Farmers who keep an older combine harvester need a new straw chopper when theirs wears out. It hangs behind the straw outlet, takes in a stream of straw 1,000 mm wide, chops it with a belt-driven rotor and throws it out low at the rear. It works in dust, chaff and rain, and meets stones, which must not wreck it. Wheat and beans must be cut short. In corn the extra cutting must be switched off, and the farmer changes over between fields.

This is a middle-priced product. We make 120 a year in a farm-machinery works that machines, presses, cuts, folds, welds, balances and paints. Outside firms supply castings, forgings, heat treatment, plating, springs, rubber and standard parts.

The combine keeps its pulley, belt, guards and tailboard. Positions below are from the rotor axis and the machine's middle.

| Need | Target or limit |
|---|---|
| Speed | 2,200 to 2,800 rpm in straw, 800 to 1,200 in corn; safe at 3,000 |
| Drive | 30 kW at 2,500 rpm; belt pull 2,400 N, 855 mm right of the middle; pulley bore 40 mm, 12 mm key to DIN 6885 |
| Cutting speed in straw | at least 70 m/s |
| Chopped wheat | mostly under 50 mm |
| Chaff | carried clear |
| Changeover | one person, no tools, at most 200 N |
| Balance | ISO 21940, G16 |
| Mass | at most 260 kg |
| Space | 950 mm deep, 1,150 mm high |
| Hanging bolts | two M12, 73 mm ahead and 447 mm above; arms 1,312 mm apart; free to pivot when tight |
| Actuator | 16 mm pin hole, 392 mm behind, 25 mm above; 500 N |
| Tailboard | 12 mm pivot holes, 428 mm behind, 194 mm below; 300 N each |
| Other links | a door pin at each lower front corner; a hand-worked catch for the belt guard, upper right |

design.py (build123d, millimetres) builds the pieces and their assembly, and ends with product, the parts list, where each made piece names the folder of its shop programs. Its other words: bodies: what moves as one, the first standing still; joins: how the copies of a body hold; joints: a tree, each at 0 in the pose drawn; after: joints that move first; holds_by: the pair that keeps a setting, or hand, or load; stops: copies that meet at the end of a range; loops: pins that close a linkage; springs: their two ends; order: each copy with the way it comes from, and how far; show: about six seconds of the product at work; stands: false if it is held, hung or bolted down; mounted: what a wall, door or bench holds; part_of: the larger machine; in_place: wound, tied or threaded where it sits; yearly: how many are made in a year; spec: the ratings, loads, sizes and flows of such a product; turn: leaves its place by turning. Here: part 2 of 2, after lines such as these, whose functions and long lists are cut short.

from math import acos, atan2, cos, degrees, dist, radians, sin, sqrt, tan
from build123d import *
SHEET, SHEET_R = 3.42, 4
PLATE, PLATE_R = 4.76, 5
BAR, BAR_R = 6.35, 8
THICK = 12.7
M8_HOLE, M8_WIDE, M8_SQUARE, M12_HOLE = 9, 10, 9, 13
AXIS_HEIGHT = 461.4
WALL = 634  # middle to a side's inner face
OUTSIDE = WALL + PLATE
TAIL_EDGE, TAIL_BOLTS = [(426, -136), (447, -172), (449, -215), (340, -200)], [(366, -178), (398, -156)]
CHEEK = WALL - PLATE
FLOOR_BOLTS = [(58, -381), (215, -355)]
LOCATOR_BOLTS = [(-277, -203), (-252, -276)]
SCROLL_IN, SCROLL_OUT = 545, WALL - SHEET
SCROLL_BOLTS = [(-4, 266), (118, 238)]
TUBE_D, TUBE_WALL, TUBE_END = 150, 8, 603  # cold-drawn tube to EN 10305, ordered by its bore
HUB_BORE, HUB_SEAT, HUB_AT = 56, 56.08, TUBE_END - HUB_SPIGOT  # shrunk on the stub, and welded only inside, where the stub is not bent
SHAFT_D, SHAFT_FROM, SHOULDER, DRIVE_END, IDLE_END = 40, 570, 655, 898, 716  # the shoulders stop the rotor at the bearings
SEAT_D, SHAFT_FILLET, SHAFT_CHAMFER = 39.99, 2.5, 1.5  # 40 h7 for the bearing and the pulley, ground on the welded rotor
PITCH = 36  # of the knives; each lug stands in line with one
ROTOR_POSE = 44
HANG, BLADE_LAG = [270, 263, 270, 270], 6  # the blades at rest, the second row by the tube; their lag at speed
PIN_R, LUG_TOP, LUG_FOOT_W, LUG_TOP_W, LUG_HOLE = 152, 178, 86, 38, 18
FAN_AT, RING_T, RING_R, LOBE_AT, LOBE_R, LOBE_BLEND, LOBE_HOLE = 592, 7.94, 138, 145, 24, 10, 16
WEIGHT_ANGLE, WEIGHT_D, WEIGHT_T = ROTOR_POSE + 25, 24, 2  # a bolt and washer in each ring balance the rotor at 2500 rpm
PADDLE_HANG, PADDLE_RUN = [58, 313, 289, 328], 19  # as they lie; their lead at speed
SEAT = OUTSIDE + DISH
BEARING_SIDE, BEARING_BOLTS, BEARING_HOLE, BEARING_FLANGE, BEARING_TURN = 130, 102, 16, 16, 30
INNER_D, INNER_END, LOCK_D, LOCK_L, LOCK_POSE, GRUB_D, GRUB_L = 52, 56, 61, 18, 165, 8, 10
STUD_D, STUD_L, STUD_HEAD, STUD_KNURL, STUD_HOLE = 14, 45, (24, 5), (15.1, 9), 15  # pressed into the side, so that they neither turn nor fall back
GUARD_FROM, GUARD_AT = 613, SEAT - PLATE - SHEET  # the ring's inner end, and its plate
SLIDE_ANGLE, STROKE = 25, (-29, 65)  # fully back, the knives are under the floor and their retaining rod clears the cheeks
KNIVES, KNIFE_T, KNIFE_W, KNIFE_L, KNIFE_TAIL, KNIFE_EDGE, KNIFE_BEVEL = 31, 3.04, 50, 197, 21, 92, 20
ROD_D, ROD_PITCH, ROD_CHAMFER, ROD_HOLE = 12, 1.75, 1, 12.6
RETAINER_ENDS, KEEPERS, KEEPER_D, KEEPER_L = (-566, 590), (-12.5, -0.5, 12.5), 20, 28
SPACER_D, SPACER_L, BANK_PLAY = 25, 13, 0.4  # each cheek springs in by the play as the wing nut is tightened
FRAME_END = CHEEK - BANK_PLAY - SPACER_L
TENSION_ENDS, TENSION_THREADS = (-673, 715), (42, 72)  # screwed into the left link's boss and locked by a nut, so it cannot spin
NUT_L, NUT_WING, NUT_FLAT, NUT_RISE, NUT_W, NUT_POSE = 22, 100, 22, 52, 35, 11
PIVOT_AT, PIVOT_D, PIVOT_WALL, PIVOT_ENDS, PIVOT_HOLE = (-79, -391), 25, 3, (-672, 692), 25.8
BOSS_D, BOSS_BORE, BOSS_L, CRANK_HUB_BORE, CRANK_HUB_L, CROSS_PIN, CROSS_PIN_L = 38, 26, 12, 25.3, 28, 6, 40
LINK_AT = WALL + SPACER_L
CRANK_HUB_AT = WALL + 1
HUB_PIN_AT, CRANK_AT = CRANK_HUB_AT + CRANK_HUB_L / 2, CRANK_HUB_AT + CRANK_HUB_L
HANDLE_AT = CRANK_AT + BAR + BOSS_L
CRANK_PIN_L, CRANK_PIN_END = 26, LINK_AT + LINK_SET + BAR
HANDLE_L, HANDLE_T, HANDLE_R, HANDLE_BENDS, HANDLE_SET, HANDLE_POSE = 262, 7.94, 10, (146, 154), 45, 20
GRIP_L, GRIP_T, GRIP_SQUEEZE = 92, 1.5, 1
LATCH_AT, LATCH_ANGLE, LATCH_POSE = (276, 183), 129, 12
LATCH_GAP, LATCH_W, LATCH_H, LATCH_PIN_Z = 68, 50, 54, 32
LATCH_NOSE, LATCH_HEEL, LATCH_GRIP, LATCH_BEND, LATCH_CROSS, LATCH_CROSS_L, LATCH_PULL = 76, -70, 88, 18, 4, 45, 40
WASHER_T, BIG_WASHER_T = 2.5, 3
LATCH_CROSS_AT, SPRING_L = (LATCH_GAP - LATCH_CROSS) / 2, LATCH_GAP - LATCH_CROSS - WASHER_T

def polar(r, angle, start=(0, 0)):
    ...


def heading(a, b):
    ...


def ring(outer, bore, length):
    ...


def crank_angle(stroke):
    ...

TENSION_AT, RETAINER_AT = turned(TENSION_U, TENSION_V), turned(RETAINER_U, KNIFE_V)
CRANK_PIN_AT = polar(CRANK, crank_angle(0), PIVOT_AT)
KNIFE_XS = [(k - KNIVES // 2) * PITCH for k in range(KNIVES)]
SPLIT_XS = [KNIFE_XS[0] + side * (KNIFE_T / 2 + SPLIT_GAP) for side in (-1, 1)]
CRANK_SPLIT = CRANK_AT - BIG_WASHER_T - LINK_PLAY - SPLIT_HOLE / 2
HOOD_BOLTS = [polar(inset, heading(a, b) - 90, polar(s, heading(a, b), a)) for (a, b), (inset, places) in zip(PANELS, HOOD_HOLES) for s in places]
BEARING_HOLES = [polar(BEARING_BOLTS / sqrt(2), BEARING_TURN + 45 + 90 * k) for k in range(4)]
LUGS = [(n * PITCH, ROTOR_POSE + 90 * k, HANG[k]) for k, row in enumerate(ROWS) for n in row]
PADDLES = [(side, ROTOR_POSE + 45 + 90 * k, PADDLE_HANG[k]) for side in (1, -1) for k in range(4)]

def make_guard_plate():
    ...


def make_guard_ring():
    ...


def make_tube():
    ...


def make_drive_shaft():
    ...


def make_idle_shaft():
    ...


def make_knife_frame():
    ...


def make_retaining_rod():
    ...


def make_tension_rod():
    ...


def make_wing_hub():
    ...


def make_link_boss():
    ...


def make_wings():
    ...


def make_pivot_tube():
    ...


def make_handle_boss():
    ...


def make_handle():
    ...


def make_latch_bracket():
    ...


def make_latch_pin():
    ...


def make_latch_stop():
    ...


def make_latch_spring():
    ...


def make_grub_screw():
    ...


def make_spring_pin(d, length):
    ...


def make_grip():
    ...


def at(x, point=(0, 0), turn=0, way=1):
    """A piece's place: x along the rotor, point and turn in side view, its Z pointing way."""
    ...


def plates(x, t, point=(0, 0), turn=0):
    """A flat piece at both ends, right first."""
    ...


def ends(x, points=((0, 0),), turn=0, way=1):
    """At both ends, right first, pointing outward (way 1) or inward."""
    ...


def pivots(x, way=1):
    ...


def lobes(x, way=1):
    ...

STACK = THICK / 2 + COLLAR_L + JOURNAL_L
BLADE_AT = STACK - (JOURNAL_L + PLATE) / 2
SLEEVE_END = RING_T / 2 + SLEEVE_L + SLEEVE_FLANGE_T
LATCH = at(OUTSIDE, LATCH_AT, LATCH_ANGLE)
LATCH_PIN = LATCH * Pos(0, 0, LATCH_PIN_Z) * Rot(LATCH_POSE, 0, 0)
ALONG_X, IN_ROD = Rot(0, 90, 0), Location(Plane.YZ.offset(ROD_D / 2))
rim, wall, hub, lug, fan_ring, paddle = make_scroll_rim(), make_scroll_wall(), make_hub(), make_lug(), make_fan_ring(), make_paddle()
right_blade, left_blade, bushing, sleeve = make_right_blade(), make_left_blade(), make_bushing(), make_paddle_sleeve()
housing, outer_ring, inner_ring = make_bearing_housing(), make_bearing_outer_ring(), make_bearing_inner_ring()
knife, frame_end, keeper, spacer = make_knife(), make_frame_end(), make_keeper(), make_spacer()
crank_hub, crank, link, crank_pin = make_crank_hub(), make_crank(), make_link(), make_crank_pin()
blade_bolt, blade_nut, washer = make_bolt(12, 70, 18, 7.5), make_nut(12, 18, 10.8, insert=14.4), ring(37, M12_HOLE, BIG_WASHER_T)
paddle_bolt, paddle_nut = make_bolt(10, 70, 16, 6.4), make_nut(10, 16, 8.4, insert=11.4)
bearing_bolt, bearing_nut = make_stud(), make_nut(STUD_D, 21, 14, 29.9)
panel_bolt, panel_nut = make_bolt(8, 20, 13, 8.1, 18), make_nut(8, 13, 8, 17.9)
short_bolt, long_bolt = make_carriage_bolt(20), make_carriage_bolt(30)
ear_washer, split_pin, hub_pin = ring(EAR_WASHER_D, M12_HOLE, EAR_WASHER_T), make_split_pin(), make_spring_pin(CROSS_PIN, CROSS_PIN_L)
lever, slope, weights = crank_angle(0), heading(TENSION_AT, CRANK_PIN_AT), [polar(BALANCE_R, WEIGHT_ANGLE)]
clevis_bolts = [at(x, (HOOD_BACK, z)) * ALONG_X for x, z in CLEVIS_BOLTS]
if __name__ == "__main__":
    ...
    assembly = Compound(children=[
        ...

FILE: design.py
        *[p * panel_bolt for p in ends(OUTSIDE, HOOD_BOLTS)],  # Hood bolt
        *[p * panel_nut for p in ends(WALL - SHEET, HOOD_BOLTS, way=-1)],  # Hood nut
        *[p * panel_bolt for p in ends(OUTSIDE, FLOOR_BOLTS)],  # Floor bolt
        *[p * panel_nut for p in ends(CHEEK, FLOOR_BOLTS, way=-1)],  # Floor nut
        *[p * short_bolt for p in ends(SCROLL_OUT, SCROLL_BOLTS, way=-1)],  # Scroll bolt

        *[p * panel_nut for p in ends(OUTSIDE, SCROLL_BOLTS)],  # Scroll nut
        *[at(side * x, point, 0, -side) * long_bolt for side in (1, -1) for x, point in zip((SCROLL_OUT, CHEEK), LOCATOR_BOLTS)],  # Locator bolt
        *[p * panel_nut for p in ends(OUTSIDE + BAR, LOCATOR_BOLTS)],  # Locator nut
        *[p * short_bolt for p in ends(OUTSIDE + SHEET, TAIL_BOLTS)],  # Tail bolt
        *[p * panel_nut for p in ends(WALL, TAIL_BOLTS, way=-1)],  # Tail nut
        *[p * Pos(0, 0, -SHEET / 2) * Rot(180, 0, 0) * short_bolt for p in clevis_bolts],  # Clevis bolt
        *[p * Pos(0, 0, SHEET / 2 + PLATE) * panel_nut for p in clevis_bolts],  # Clevis nut
        *[p * housing for p in ends(SEAT, turn=BEARING_TURN)],  # Bearing housing
        *[p * outer_ring for p in ends(SEAT)],  # Bearing outer ring
        *[p * inner_ring for p in ends(SEAT, turn=LOCK_POSE)],  # Bearing inner ring
        *[p * Pos(SEAT_D / 2 + GRUB_L, 0, INNER_END - LOCK_L / 2) * ALONG_X * make_grub_screw() for p in ends(SEAT, turn=LOCK_POSE)],  # Grub screw
        *[p * make_guard_plate() for p in plates(GUARD_AT, SHEET, turn=BEARING_TURN)],  # Guard plate
        *[p * make_guard_ring() for p in plates(GUARD_FROM, GUARD_AT - GUARD_FROM)],  # Guard ring
        *[p * bearing_bolt for p in ends(GUARD_AT, BEARING_HOLES, way=-1)],  # Bearing bolt
        *[p * bearing_nut for p in ends(SEAT + BEARING_FLANGE, BEARING_HOLES)],  # Bearing nut
        at(-TUBE_END) * make_tube(),  # Tube-1
        *[p * hub for p in ends(HUB_AT)],  # Hub
        at(SHAFT_FROM, turn=ROTOR_POSE - 90) * make_drive_shaft(),  # Drive shaft-1
        at(-SHAFT_FROM, way=-1) * make_idle_shaft(),  # Idle shaft-1
        *[at(x, turn=angle) * lug for x, angle, _ in LUGS],  # Lug
        *[p * right_blade for p in pivots(BLADE_AT)],  # Right blade
        *[p * left_blade for p in pivots(-BLADE_AT)],  # Left blade
        *[p * bushing for side in (1, -1) for p in pivots(side * THICK / 2, side)],  # Bushing
        *[p * washer for side in (1, -1) for p in pivots(side * STACK, side)],  # Blade washer
        *[p * blade_bolt for p in pivots(STACK + BIG_WASHER_T)],  # Blade bolt
        *[p * blade_nut for p in pivots(-STACK - BIG_WASHER_T, -1)],  # Blade nut
        *[p * fan_ring for p in ends(FAN_AT, turn=ROTOR_POSE + 45)],  # Fan ring
        *[at(side * FAN_AT, polar(LOBE_AT, angle), hang) * paddle for side, angle, hang in PADDLES],  # Paddle
        *[p * sleeve for way in (1, -1) for p in lobes(way * SLEEVE_END, -way)],  # Paddle sleeve
        *[p * paddle_bolt for p in lobes(-SLEEVE_END, -1)],  # Paddle bolt
        *[p * paddle_nut for p in lobes(SLEEVE_END)],  # Paddle nut
        *[p * panel_bolt for p in ends(FAN_AT - RING_T / 2, weights, way=-1)],  # Balance bolt
        *[p * ring(WEIGHT_D, M8_HOLE, WEIGHT_T) for p in ends(FAN_AT + RING_T / 2, weights)],  # Balance washer
        *[p * panel_nut for p in ends(FAN_AT + RING_T / 2 + WEIGHT_T, weights)],  # Balance nut
        at(0, turn=SLIDE_ANGLE) * make_knife_frame(),  # Knife frame-1
        *[p * frame_end for p in plates(FRAME_END - BAR, BAR, turn=SLIDE_ANGLE)],  # Frame end
        *[at(n * PITCH - KEEPER_L / 2, RETAINER_AT) * keeper for n in KEEPERS],  # Keeper
        *[at(x - KNIFE_T / 2, RETAINER_AT, SLIDE_ANGLE) * knife for x in KNIFE_XS],  # Knife
        at(0, RETAINER_AT, SLIDE_ANGLE + 90) * make_retaining_rod(),  # Retaining rod-1
        *[at(x, RETAINER_AT, SLIDE_ANGLE + 90) * IN_ROD * split_pin for x in SPLIT_XS],  # Split pin
        at(0, TENSION_AT) * make_tension_rod(),  # Tension rod-1
        *[p * spacer for p in (*ends(FRAME_END, [TENSION_AT]), at(WALL, TENSION_AT))],  # Spacer
        at(-WALL, TENSION_AT, way=-1) * make_link_boss(),  # Link boss-1
        at(-LINK_AT - BAR, TENSION_AT, way=-1) * blade_nut,  # Rod nut-1
        at(LINK_AT + BAR, TENSION_AT) * make_wing_hub(),  # Wing hub-1

        at(LINK_AT + BAR + NUT_L, TENSION_AT, NUT_POSE) * make_wings(),  # Wings-1
        at(0, PIVOT_AT, lever) * make_pivot_tube(),  # Pivot tube-1
        *[p * crank_hub for p in ends(CRANK_HUB_AT, [PIVOT_AT], lever)],  # Crank hub
        *[p * Pos(CROSS_PIN_L / 2, 0) * ALONG_X * hub_pin for p in ends(HUB_PIN_AT, [PIVOT_AT], lever)],  # Hub pin
        *[p * crank for p in ends(CRANK_AT, [PIVOT_AT], lever)],  # Crank
        at(CRANK_AT + BAR, PIVOT_AT) * make_handle_boss(),  # Handle boss-1
        at(HANDLE_AT, PIVOT_AT, HANDLE_POSE) * make_handle(),  # Handle-1
        at(HANDLE_AT + HANDLE_SET, polar(HANDLE_L - GRIP_L + GRIP_T, HANDLE_POSE, PIVOT_AT), HANDLE_POSE) * make_grip(),  # Grip-1
        *[p * link for p in ends(LINK_AT, [TENSION_AT], slope)],  # Link
        *[p * crank_pin for p in ends(CRANK_PIN_END, [CRANK_PIN_AT], slope + 90)],  # Crank pin
        *[p * washer for p in ends(CRANK_AT, [CRANK_PIN_AT], way=-1)],  # Washer
        *[p * IN_ROD * split_pin for p in ends(CRANK_SPLIT, [CRANK_PIN_AT], slope + 90)],  # Split pin
        LATCH * make_latch_bracket(),  # Latch bracket-1
        LATCH_PIN * make_latch_pin(),  # Latch pin-1
        LATCH_PIN * Pos(-LATCH_GAP / 2, 0) * ALONG_X * make_latch_spring(),  # Latch spring-1
        LATCH_PIN * Pos(LATCH_CROSS_AT - LATCH_CROSS / 2, 0) * Rot(0, -90, 0) * make_latch_stop(),  # Latch stop-1
        LATCH_PIN * Pos(LATCH_CROSS_AT, 0, LATCH_CROSS_L / 2) * make_spring_pin(LATCH_CROSS, LATCH_CROSS_L),  # Latch cross pin-1
    ])


# ---- Product

GREEN, ZINC = "#14892c paint", "zinc steel"

S235, S355, FREE_CUTTING = "mild steel S235", "structural steel S355", "free-cutting steel 11SMnPb30"
ALLOY, CASE_HARDENING = "alloy steel 42CrMo4", "case-hardening steel 16MnCr5"
BEARING = "flanged bearing unit HCF208 with locking collar, shaft 40, bolts 102 apart"
M8_BOLT = "hex flange bolt M8 x 20, class 8.8, zinc plated, DIN 6921"
RIGHT, LEFT, FORWARD, REAR = [1, 0, 0], [-1, 0, 0], [0, -1, 0], [0, 1, 0]
SIDES = [(1, "Right", RIGHT, LEFT), (2, "Left", LEFT, RIGHT)]  # copy number, name, outward, inward
N, ROW_ANGLES = len(LUGS), range(ROTOR_POSE, 360, 90)


def made(names, material=S235, finish=GREEN, **more):
    return {name: {"folder": name.lower().replace(" ", "_"), "material": material, "finish": finish, **more} for name in names.split(", ")}


def bought(names, what, finish=ZINC, **more):
    return {name: {"bought": what, "finish": finish, **more} for name in names.split(", ")}


def thread(male, d, pitch, start, end):
    return {"male": male, "d": d, "pitch": pitch, "from": [0, 0, start], "to": [0, 0, end]}


def copies(name, last, first=1):
    return [f"{name}-{k}" for k in range(first, last + 1)]


def half(name, each, k):
    """The copies at the right (k = 1) or left end."""
    return copies(name, each * k, each * (k - 1) + 1)


def spot(x, point):
    return [x, point[0], point[1] + AXIS_HEIGHT]


def toward(angle):
    return [0, *polar(1, angle)]


def put(names, way=None, travel=60):
    return {"put": [names] if isinstance(names, str) else names, **({"from": way, "travel": travel} if way else {})}


def offer(names, way, travel, angle, far=200):
    """Brought in from the direction angle, then pushed home along the rotor."""
    return {"put": names, "path": [[travel * v for v in way], [0, *polar(far, angle)]]}


def row(name, angle, first=0):
    return [f"{name}-{first + k + 1}" for k, lug in enumerate(LUGS) if lug[1] == angle]


def hang_row(angle, way_in):
    """The steps that fit one row's blades."""
    return [*[offer(row(name, angle, first), out, 7, way_in) for k, side, out, _ in SIDES
              for name, first in (("Bushing", N * (k - 1)), (f"{side} blade", 0), ("Blade washer", N * (k - 1)))],
            offer(row("Blade bolt", angle), RIGHT, 71, way_in), offer(row("Blade nut", angle), LEFT, 25, way_in)]


def group(name, *steps):
    return {"group": name, "steps": list(steps)}


def hinge(name, on, x, point, **more):
    return {"name": name, "type": "hinge", "on": on, "moves": name, "at": spot(x, point), "axis": RIGHT, **more}


def swing(start, end):
    return (end - start + 180) % 360 - 180


FLAILS = [(f"{side} blade-{k + 1}", x + way * BLADE_AT, polar(PIN_R, angle), swing(hang, angle - BLADE_LAG))
          for side, way in (("Right", 1), ("Left", -1)) for k, (x, angle, hang) in enumerate(LUGS)]
FLAILS += [(f"Paddle-{k + 1}", side * FAN_AT, polar(LOBE_AT, angle), swing(hang, angle + PADDLE_RUN)) for k, (side, angle, hang) in enumerate(PADDLES)]
FLUNG = {name.lower(): turn for name, _, _, turn in FLAILS}
SLACKENED, NUT_TURNS = {"wing nut": 180}, (TENSION_ENDS[1] - LINK_AT - BAR) // ROD_PITCH + 1
LEVER_RANGE, CLAMP = [swing(crank_angle(0), crank_angle(stroke)) for stroke in STROKE[::-1]], ["Spacer-3", "Right cheek-1"]
UP_THE_SLIDE, DOWN_THE_SLIDE = toward(SLIDE_ANGLE), toward(SLIDE_ANGLE + 180)

product = {
    "name": "Combine straw chopper", "yearly": 120, "part_of": "combine harvester", "stands": False,
    "mounted": ["Ear-1", "Ear-2"],  # it pivots on these, and the combine steadies it at the locators and the clevis
    "pieces": {
        **made("Right side, Left side, Ear, Doubler, Ramp, Ledge, Hood, Clevis, Right tail bracket, Left tail bracket, Floor, Right cheek, Left cheek, Locator"),
        **made("Right scroll band, Left scroll band, Scroll rim, Scroll wall, Guard plate, Guard ring, Knife frame, Keeper, Latch bracket"),
        **made("Wings, Pivot tube, Crank hub, Crank, Handle boss, Handle, Link, Crank pin"),
        **made("Wing hub", threads=[thread(False, ROD_D, ROD_PITCH, 0, NUT_L)]),
        **made("Link boss", threads=[thread(False, ROD_D, ROD_PITCH, 0, SPACER_L)]),
        **made("Tube, Hub, Lug, Fan ring, Frame end", S355),
        **made("Drive shaft, Idle shaft", "steel C45", "bright steel"),
        **made("Right blade, Left blade", ALLOY),
        **made("Knife", ALLOY, "blackened steel"),
        **made("Paddle", ALLOY, "black paint"),
        **made("Bushing", CASE_HARDENING),
        **made("Paddle sleeve", CASE_HARDENING, "blackened steel"),
        **made("Ear bush, Latch stop", FREE_CUTTING, ZINC),
        **made("Spacer", FREE_CUTTING),
        **made("Retaining rod, Latch pin", finish=ZINC),
        **made("Tension rod", "steel C45", ZINC, threads=[thread(True, ROD_D, ROD_PITCH, end, end + way * length) for end, way, length in zip(TENSION_ENDS, (1, -1), TENSION_THREADS)]),
        **made("Latch spring", "stainless steel 304", "stainless steel"),
        **bought("Bearing housing", BEARING, "black paint", material="cast iron", grams=1280),
        **bought("Bearing outer ring", BEARING, "bright steel", material="bearing steel 100Cr6", grams=340),
        **bought("Bearing inner ring", BEARING, "blackened steel", material="bearing steel 100Cr6", grams=420,
                 threads=[{"male": False, "d": GRUB_D, "pitch": 1.25, "from": [LOCK_D / 2, 0, INNER_END - LOCK_L / 2], "to": [SHAFT_D / 2, 0, INNER_END - LOCK_L / 2]}]),
        **bought("Grub screw", "ISO4026 M8x10", "blackened steel"),  # comes with the bearing's collar
        # green fasteners are bought plated and sprayed after fitting
        **bought("Blade bolt", "plain-shank hex bolt M12 x 70, class 10.9, ISO 4014", GREEN, material="steel", threads=[thread(True, 12, 1.75, -40, -70)]),
        **bought("Blade nut, Rod nut", "nylon-insert lock nut M12, class 10, ISO 7040", GREEN, material="steel", threads=[thread(False, 12, 1.75, 0, 10.8)]),
        **bought("Blade washer", "hardened washer M12, 37 x 3, 300 HV, ISO 7093-1", GREEN, material="steel"),
        **bought("Paddle bolt", "plain-shank hex bolt M10 x 70, class 10.9, ISO 4014", material="steel", threads=[thread(True, 10, 1.5, -44, -70)]),
        **bought("Paddle nut", "nylon-insert lock nut M10, class 10, ISO 7040", material="steel", threads=[thread(False, 10, 1.5, 0, 8.4)]),
        **bought("Balance bolt", M8_BOLT, GREEN, material="steel", threads=[thread(True, 8, 1.25, -2.5, -20)]),
        **bought("Balance washer", "large or penny washer ISO7093 M8, 24 x 2, zinc steel", material="mild steel"),
        **bought("Bearing bolt", "knurled-neck press-in stud M14 x 45, class 8.8, zinc plated", material="steel", threads=[thread(True, STUD_D, 2, -12, -STUD_L)]),
        **bought("Bearing nut", "serrated flange nut M14, class 8, zinc plated, DIN 6923", material="steel", threads=[thread(False, 14, 2, 0, 14)]),
        **bought("Hood bolt, Floor bolt", M8_BOLT, material="steel", threads=[thread(True, 8, 1.25, -2.5, -20)]),
        **bought("Scroll bolt, Tail bolt, Clevis bolt", "short-neck carriage bolt M8 x 20, ISO 8678, class 8.8, zinc plated", material="steel", threads=[thread(True, 8, 1.25, -5, -20)]),
        **bought("Locator bolt", "short-neck carriage bolt M8 x 30, ISO 8678, class 8.8, zinc plated", material="steel", threads=[thread(True, 8, 1.25, -5, -30)]),
        **bought("Hood nut, Floor nut, Scroll nut, Locator nut, Tail nut, Clevis nut, Balance nut", "serrated flange nut M8, class 8, zinc plated, DIN 6923", material="steel", threads=[thread(False, 8, 1.25, 0, 8)]),
        **bought("Washer", "large or penny washer ISO7093 M12, 37 x 3, zinc steel", material="mild steel"),
        **bought("Ear washer", "heavy large washer M12, 50 x 3, zinc steel", material="mild steel"),
        **bought("Split pin", "opened split pin ISO1234 3.2 x 20, in 12 mm pin, zinc-plated steel", material="mild steel"),
        **bought("Hub pin", "slotted spring pin ISO 8752 6 x 40, heavy duty, 26.04 kN", "oiled spring steel", material="spring steel"),
        **bought("Latch cross pin", "slotted spring pin ISO 8752 4 x 45, heavy duty, 11.24 kN", "oiled spring steel", material="spring steel"),
        **bought("Grip", "push-on rubber grip for 32 x 8 flat bar", "black rubber", material="rubber EPDM"),
        **bought("Cable tie", "black nylon zip tie, 4.8 wide, 300 long", "black plastic", material="pa66"),
    },
    "bodies": {
        "housing": ["Right side-1"],
        "rotor": ["Tube-1", "Drive shaft-1", "Idle shaft-1", *[c for name, n in (
            ("Hub", 2), ("Fan ring", 2), ("Bearing inner ring", 2), ("Grub screw", 2), ("Lug", N), ("Bushing", 2 * N), ("Blade washer", 2 * N), ("Blade bolt", N), ("Blade nut", N),
            ("Paddle sleeve", 16), ("Paddle bolt", 8), ("Paddle nut", 8), ("Balance bolt", 2), ("Balance washer", 2), ("Balance nut", 2)) for c in copies(name, n)]],
        **{name.lower(): [name] for name, *_ in FLAILS},
        "bank": ["Knife frame-1", "Retaining rod-1", *copies("Frame end", 2), *copies("Keeper", 3), *copies("Knife", KNIVES), *copies("Split pin", 2), *copies("Spacer", 3)],
        "wing nut": ["Wing hub-1", "Wings-1"],
        "lever": ["Pivot tube-1", "Handle boss-1", "Handle-1", "Grip-1", *copies("Crank hub", 2), *copies("Hub pin", 2), *copies("Crank", 2)],
        "right link": ["Link-1", "Crank pin-1", "Washer-1", "Split pin-3"],
        "left link": ["Link-2", "Crank pin-2", "Washer-2", "Split pin-4", "Link boss-1", "Tension rod-1", "Rod nut-1"],
        "latch": ["Latch pin-1", "Latch cross pin-1", "Latch stop-1"],
    },
    "joins": [
        ["Drive shaft-1", "Hub-1", "press"], ["Idle shaft-1", "Hub-2", "press"],
        *[[a, b, "weld"] for k, side, *_ in SIDES for a, b in (  # MIG fillets
            (f"Ear-{k}", f"{side} side-1"), (f"Doubler-{k}", f"Ear-{k}"), (f"Ramp-{k}", f"Ear-{k}"), (f"{side} cheek-1", "Floor-1"),
            (f"{side} scroll band-1", f"Scroll wall-{k}"), (f"Scroll rim-{k}", f"{side} scroll band-1"), (f"Hub-{k}", "Tube-1"), (f"Fan ring-{k}", "Tube-1"), (f"Guard ring-{k}", f"Guard plate-{k}"),
            (f"Frame end-{k}", "Knife frame-1"), (f"Crank-{k}", f"Crank hub-{k}"), (f"Crank pin-{k}", f"Link-{k}"))],
        *[[a, b, "weld"] for a, b in (("Drive shaft-1", "Hub-1"), ("Idle shaft-1", "Hub-2"), ("Ledge-1", "Right side-1"), ("Latch bracket-1", "Right side-1"),
                                      ("Wings-1", "Wing hub-1"), ("Link boss-1", "Link-2"), ("Handle boss-1", "Crank-1"), ("Handle-1", "Handle boss-1"))],
        *[[name, f"{side} side-1", "press"] for k, side, *_ in SIDES for name in half("Bearing bolt", 4, k)],
        *[[name, "Tube-1", "weld"] for name in copies("Lug", N)],
        *[[name, "Knife frame-1", "weld"] for name in copies("Keeper", 3)],
        *[[f"Hub pin-{k}", name, "press"] for k in (1, 2) for name in (f"Crank hub-{k}", "Pivot tube-1")],
        *[[f"Cable tie-{k}", f"{name}-{k}", "linked"] for k in (1, 2) for name in ("Ear", "Ear bush", "Ear washer")],
        # split pins go in straight, and their opened legs hold them
        *[[f"Split pin-{k}", name, "linked"] for k, name in enumerate(("Retaining rod-1", "Retaining rod-1", "Crank pin-1", "Crank pin-2"), 1)],
        ["Latch cross pin-1", "Latch pin-1", "press"], ["Grip-1", "Handle-1", "press"],
    ],
    "joints": [
        hinge("rotor", "housing", 0, (0, 0)),
        *[hinge(name.lower(), "rotor", x, point, slack=True) for name, x, point, _ in FLAILS],
        hinge("lever", "housing", 0, PIVOT_AT, range=LEVER_RANGE, after=SLACKENED, holds_by=CLAMP),
        hinge("right link", "lever", CRANK_AT, CRANK_PIN_AT), hinge("left link", "lever", -CRANK_AT, CRANK_PIN_AT),
        {"name": "bank", "type": "slide", "on": "housing", "moves": "bank", "at": spot(0, TENSION_AT), "axis": UP_THE_SLIDE, "range": list(STROKE),
         "after": SLACKENED, "holds_by": CLAMP},
        {**hinge("wing nut", "left link", LINK_AT + BAR, TENSION_AT, range=[0, 360 * NUT_TURNS], comes_out=True), "type": "screw", "pitch": ROD_PITCH},
        {"name": "latch", "type": "turn-slide", "on": "housing", "moves": "latch", "at": list(LATCH_PIN.position), "axis": toward(LATCH_ANGLE + 180),
         "range": {"slide": [0, LATCH_PULL], "turn": [LATCH_POSE - 90, 0]}},
    ],
    "loops": [{"between": ["left link", name], "at": spot(x, TENSION_AT), "axis": RIGHT} for name, x in (("bank", -FRAME_END), ("right link", LINK_AT))],
    "stops": [*[{"joint": joint, "at": end, "between": ["Tension rod-1", "Right cheek-1"]} for joint, span in (("lever", LEVER_RANGE), ("bank", STROKE)) for end in span],
              *[{"joint": "latch.slide", "at": end, "between": [name, "Latch bracket-1"]} for end, name in ((0, "Latch cross pin-1"), (LATCH_PULL, "Latch stop-1"))]],
    "springs": [{"copy": "Latch spring-1", "from": ["housing", list((LATCH_PIN * Pos(-LATCH_GAP / 2, 0)).position)],
                 "to": ["latch", list((LATCH_PIN * Pos(SPRING_L - LATCH_GAP / 2, 0)).position)]}],
    "order": [
        *[group(f"stub {k}", put(f"Hub-{k}"), put(f"{name} shaft-1", out)) for k, name, out in ((1, "Drive", RIGHT), (2, "Idle", LEFT))],
        # welded between centres, its seats then ground in one holding; balanced last
        group("rotor", put("Tube-1"), put("@stub 1", RIGHT), put("@stub 2", LEFT), put("Fan ring-1", RIGHT), put("Fan ring-2", LEFT),
              *[put(row("Lug", angle), toward(angle)) for angle in ROW_ANGLES],
              *hang_row(ROW_ANGLES[2], ROW_ANGLES[2]),
              *[put([f"Paddle-{k + 1}", f"Paddle-{k + 5}"], toward(angle), 80) for k, (_, angle, _) in enumerate(PADDLES[:4])],
              *[offer([name], [side, 0, 0], travel, angle) for k, (side, angle, _) in enumerate(PADDLES, 1) for name, travel in (
                  (f"Paddle sleeve-{k}", 24), (f"Paddle sleeve-{k + 8}", -24), (f"Paddle bolt-{k}", -71), (f"Paddle nut-{k}", 20))],
              *[step for angle in ROW_ANGLES[:2] for step in hang_row(angle, angle)], *hang_row(ROW_ANGLES[3], 270),
              *[step for k, _, out, inward in SIDES for step in (
                  offer([f"Balance bolt-{k}"], inward, 21, ROTOR_POSE - 20), put(f"Balance washer-{k}", out), put(f"Balance nut-{k}", out))]),
        *[group(f"scroll {k}", put(f"Scroll wall-{k}"), put(f"{side} scroll band-1", inward), put(f"Scroll rim-{k}", inward)) for k, side, _, inward in SIDES],
        *[group(f"guard {k}", put(f"Guard plate-{k}"), put(f"Guard ring-{k}", inward)) for k, _, _, inward in SIDES],
        *[group(f"side {k}", put(f"{side} side-1"), put(f"Ear-{k}", out), put(f"Doubler-{k}", inward), put(f"Ramp-{k}", inward),
                *([put(["Latch bracket-1", "Ledge-1"], out)] if k == 1 else []), put(f"@scroll {k}", inward), put(half("Scroll bolt", 2, k), inward, 22),
                put(half("Scroll nut", 2, k), out), put(f"@guard {k}", inward), put(half("Bearing bolt", 4, k), inward)) for k, side, out, inward in SIDES],
        group("floor", put("Floor-1"), put("Right cheek-1", RIGHT), put("Left cheek-1", LEFT)),
        group("hood", put("Hood-1"), put("Clevis-1", REAR), put(copies("Clevis bolt", 4), FORWARD), put(copies("Clevis nut", 4), REAR)),
        group("bank", put("Knife frame-1"), put("Frame end-1", RIGHT), put("Frame end-2", LEFT), put(copies("Keeper", 3), DOWN_THE_SLIDE),
              put(copies("Knife", KNIVES), DOWN_THE_SLIDE, 200), put("Retaining rod-1", RIGHT, 1200), put(copies("Split pin", 2), toward(SLIDE_ANGLE + 90))),
        group("crank 1", put("Crank hub-1"), put("Crank-1", RIGHT), put("Handle boss-1", RIGHT), put("Handle-1", RIGHT), put("Grip-1", toward(HANDLE_POSE), 100)),
        group("crank 2", put("Crank hub-2"), put("Crank-2", LEFT)),
        group("link 1", put("Link-1"), put("Crank pin-1", RIGHT)),
        group("link 2", put("Link-2"), put("Crank pin-2", LEFT), put("Link boss-1", RIGHT), put("Tension rod-1", RIGHT), put("Rod nut-1", LEFT)),
        group("latch spring", put("Latch stop-1"), put("Latch spring-1", toward(LATCH_ANGLE + 180))),
        group("wing nut", put("Wing hub-1"), put("Wings-1", RIGHT)),
        put("@floor"), put("@side 2", LEFT), put("@rotor", RIGHT, 1500), put("@side 1", RIGHT, 300), put("@hood", toward(30), 200),
        *[step for k, side, out, inward in SIDES for step in (
            put(half("Floor bolt", 2, k) + half("Hood bolt", 7, k), out), offer(half("Floor nut", 2, k), inward, 14, 270), offer(half("Hood nut", 7, k), inward, 215, 135, 700),
            put([f"Bearing {part}-{k}" for part in ("housing", "outer ring", "inner ring")], out, 230), put(half("Bearing nut", 4, k), out),
            put(f"Grub screw-{k}", toward(LOCK_POSE)),
            put([f"Locator-{k}", f"{side} tail bracket-1"], out), put(half("Locator bolt", 2, k), inward, 32), put(half("Locator nut", 2, k), out),
            put(half("Tail bolt", 2, k), out), put(half("Tail nut", 2, k), inward, 14),
            put(f"Ear bush-{k}", inward), put(f"Ear washer-{k}", out), {"put": [f"Cable tie-{k}"], "in_place": "tied"})],
        put("@bank", DOWN_THE_SLIDE, 250), put(copies("Spacer", 2), toward(SLIDE_ANGLE + 90), 80), put("Pivot tube-1", RIGHT, 1400),
        *[step for k, _, out, _ in SIDES for step in (put(f"@crank {k}", out), put(f"Hub pin-{k}", toward(crank_angle(0) + 180)))],
        put("@link 2", LEFT, 1450), put("Spacer-3", RIGHT, 100), put("@link 1", RIGHT, 80), put("@wing nut", RIGHT, 80),
        put("Washer-1", LEFT, 13), put("Washer-2", RIGHT, 13), put(copies("Split pin", 4, 3), toward(heading(TENSION_AT, CRANK_PIN_AT) + 90)),
        put("@latch spring", RIGHT), put("Latch pin-1", toward(LATCH_ANGLE + 180), 110), put("Latch cross pin-1", list(LATCH_PIN.z_axis.direction)),
    ],
    "show": [{"move": SLACKENED, "seconds": 0.6}, {"move": {"lever": LEVER_RANGE[0]}, "seconds": 1.2}, {"move": {"wing nut": 0}, "seconds": 0.6},
             {"move": {"rotor": 180, **FLUNG}, "seconds": 1.2}, {"move": {"rotor": 1260}, "seconds": 3, "steady": True}],
    "spec": {"loads": [{"joint": "rotor", "newton_metres": 115}, {"joint": "lever", "newtons": 200}],
             "work": [{"drive": "lever", "by": "arm", "out": "bank", "travel": STROKE[1] - STROKE[0], "newtons": 150}]},
}
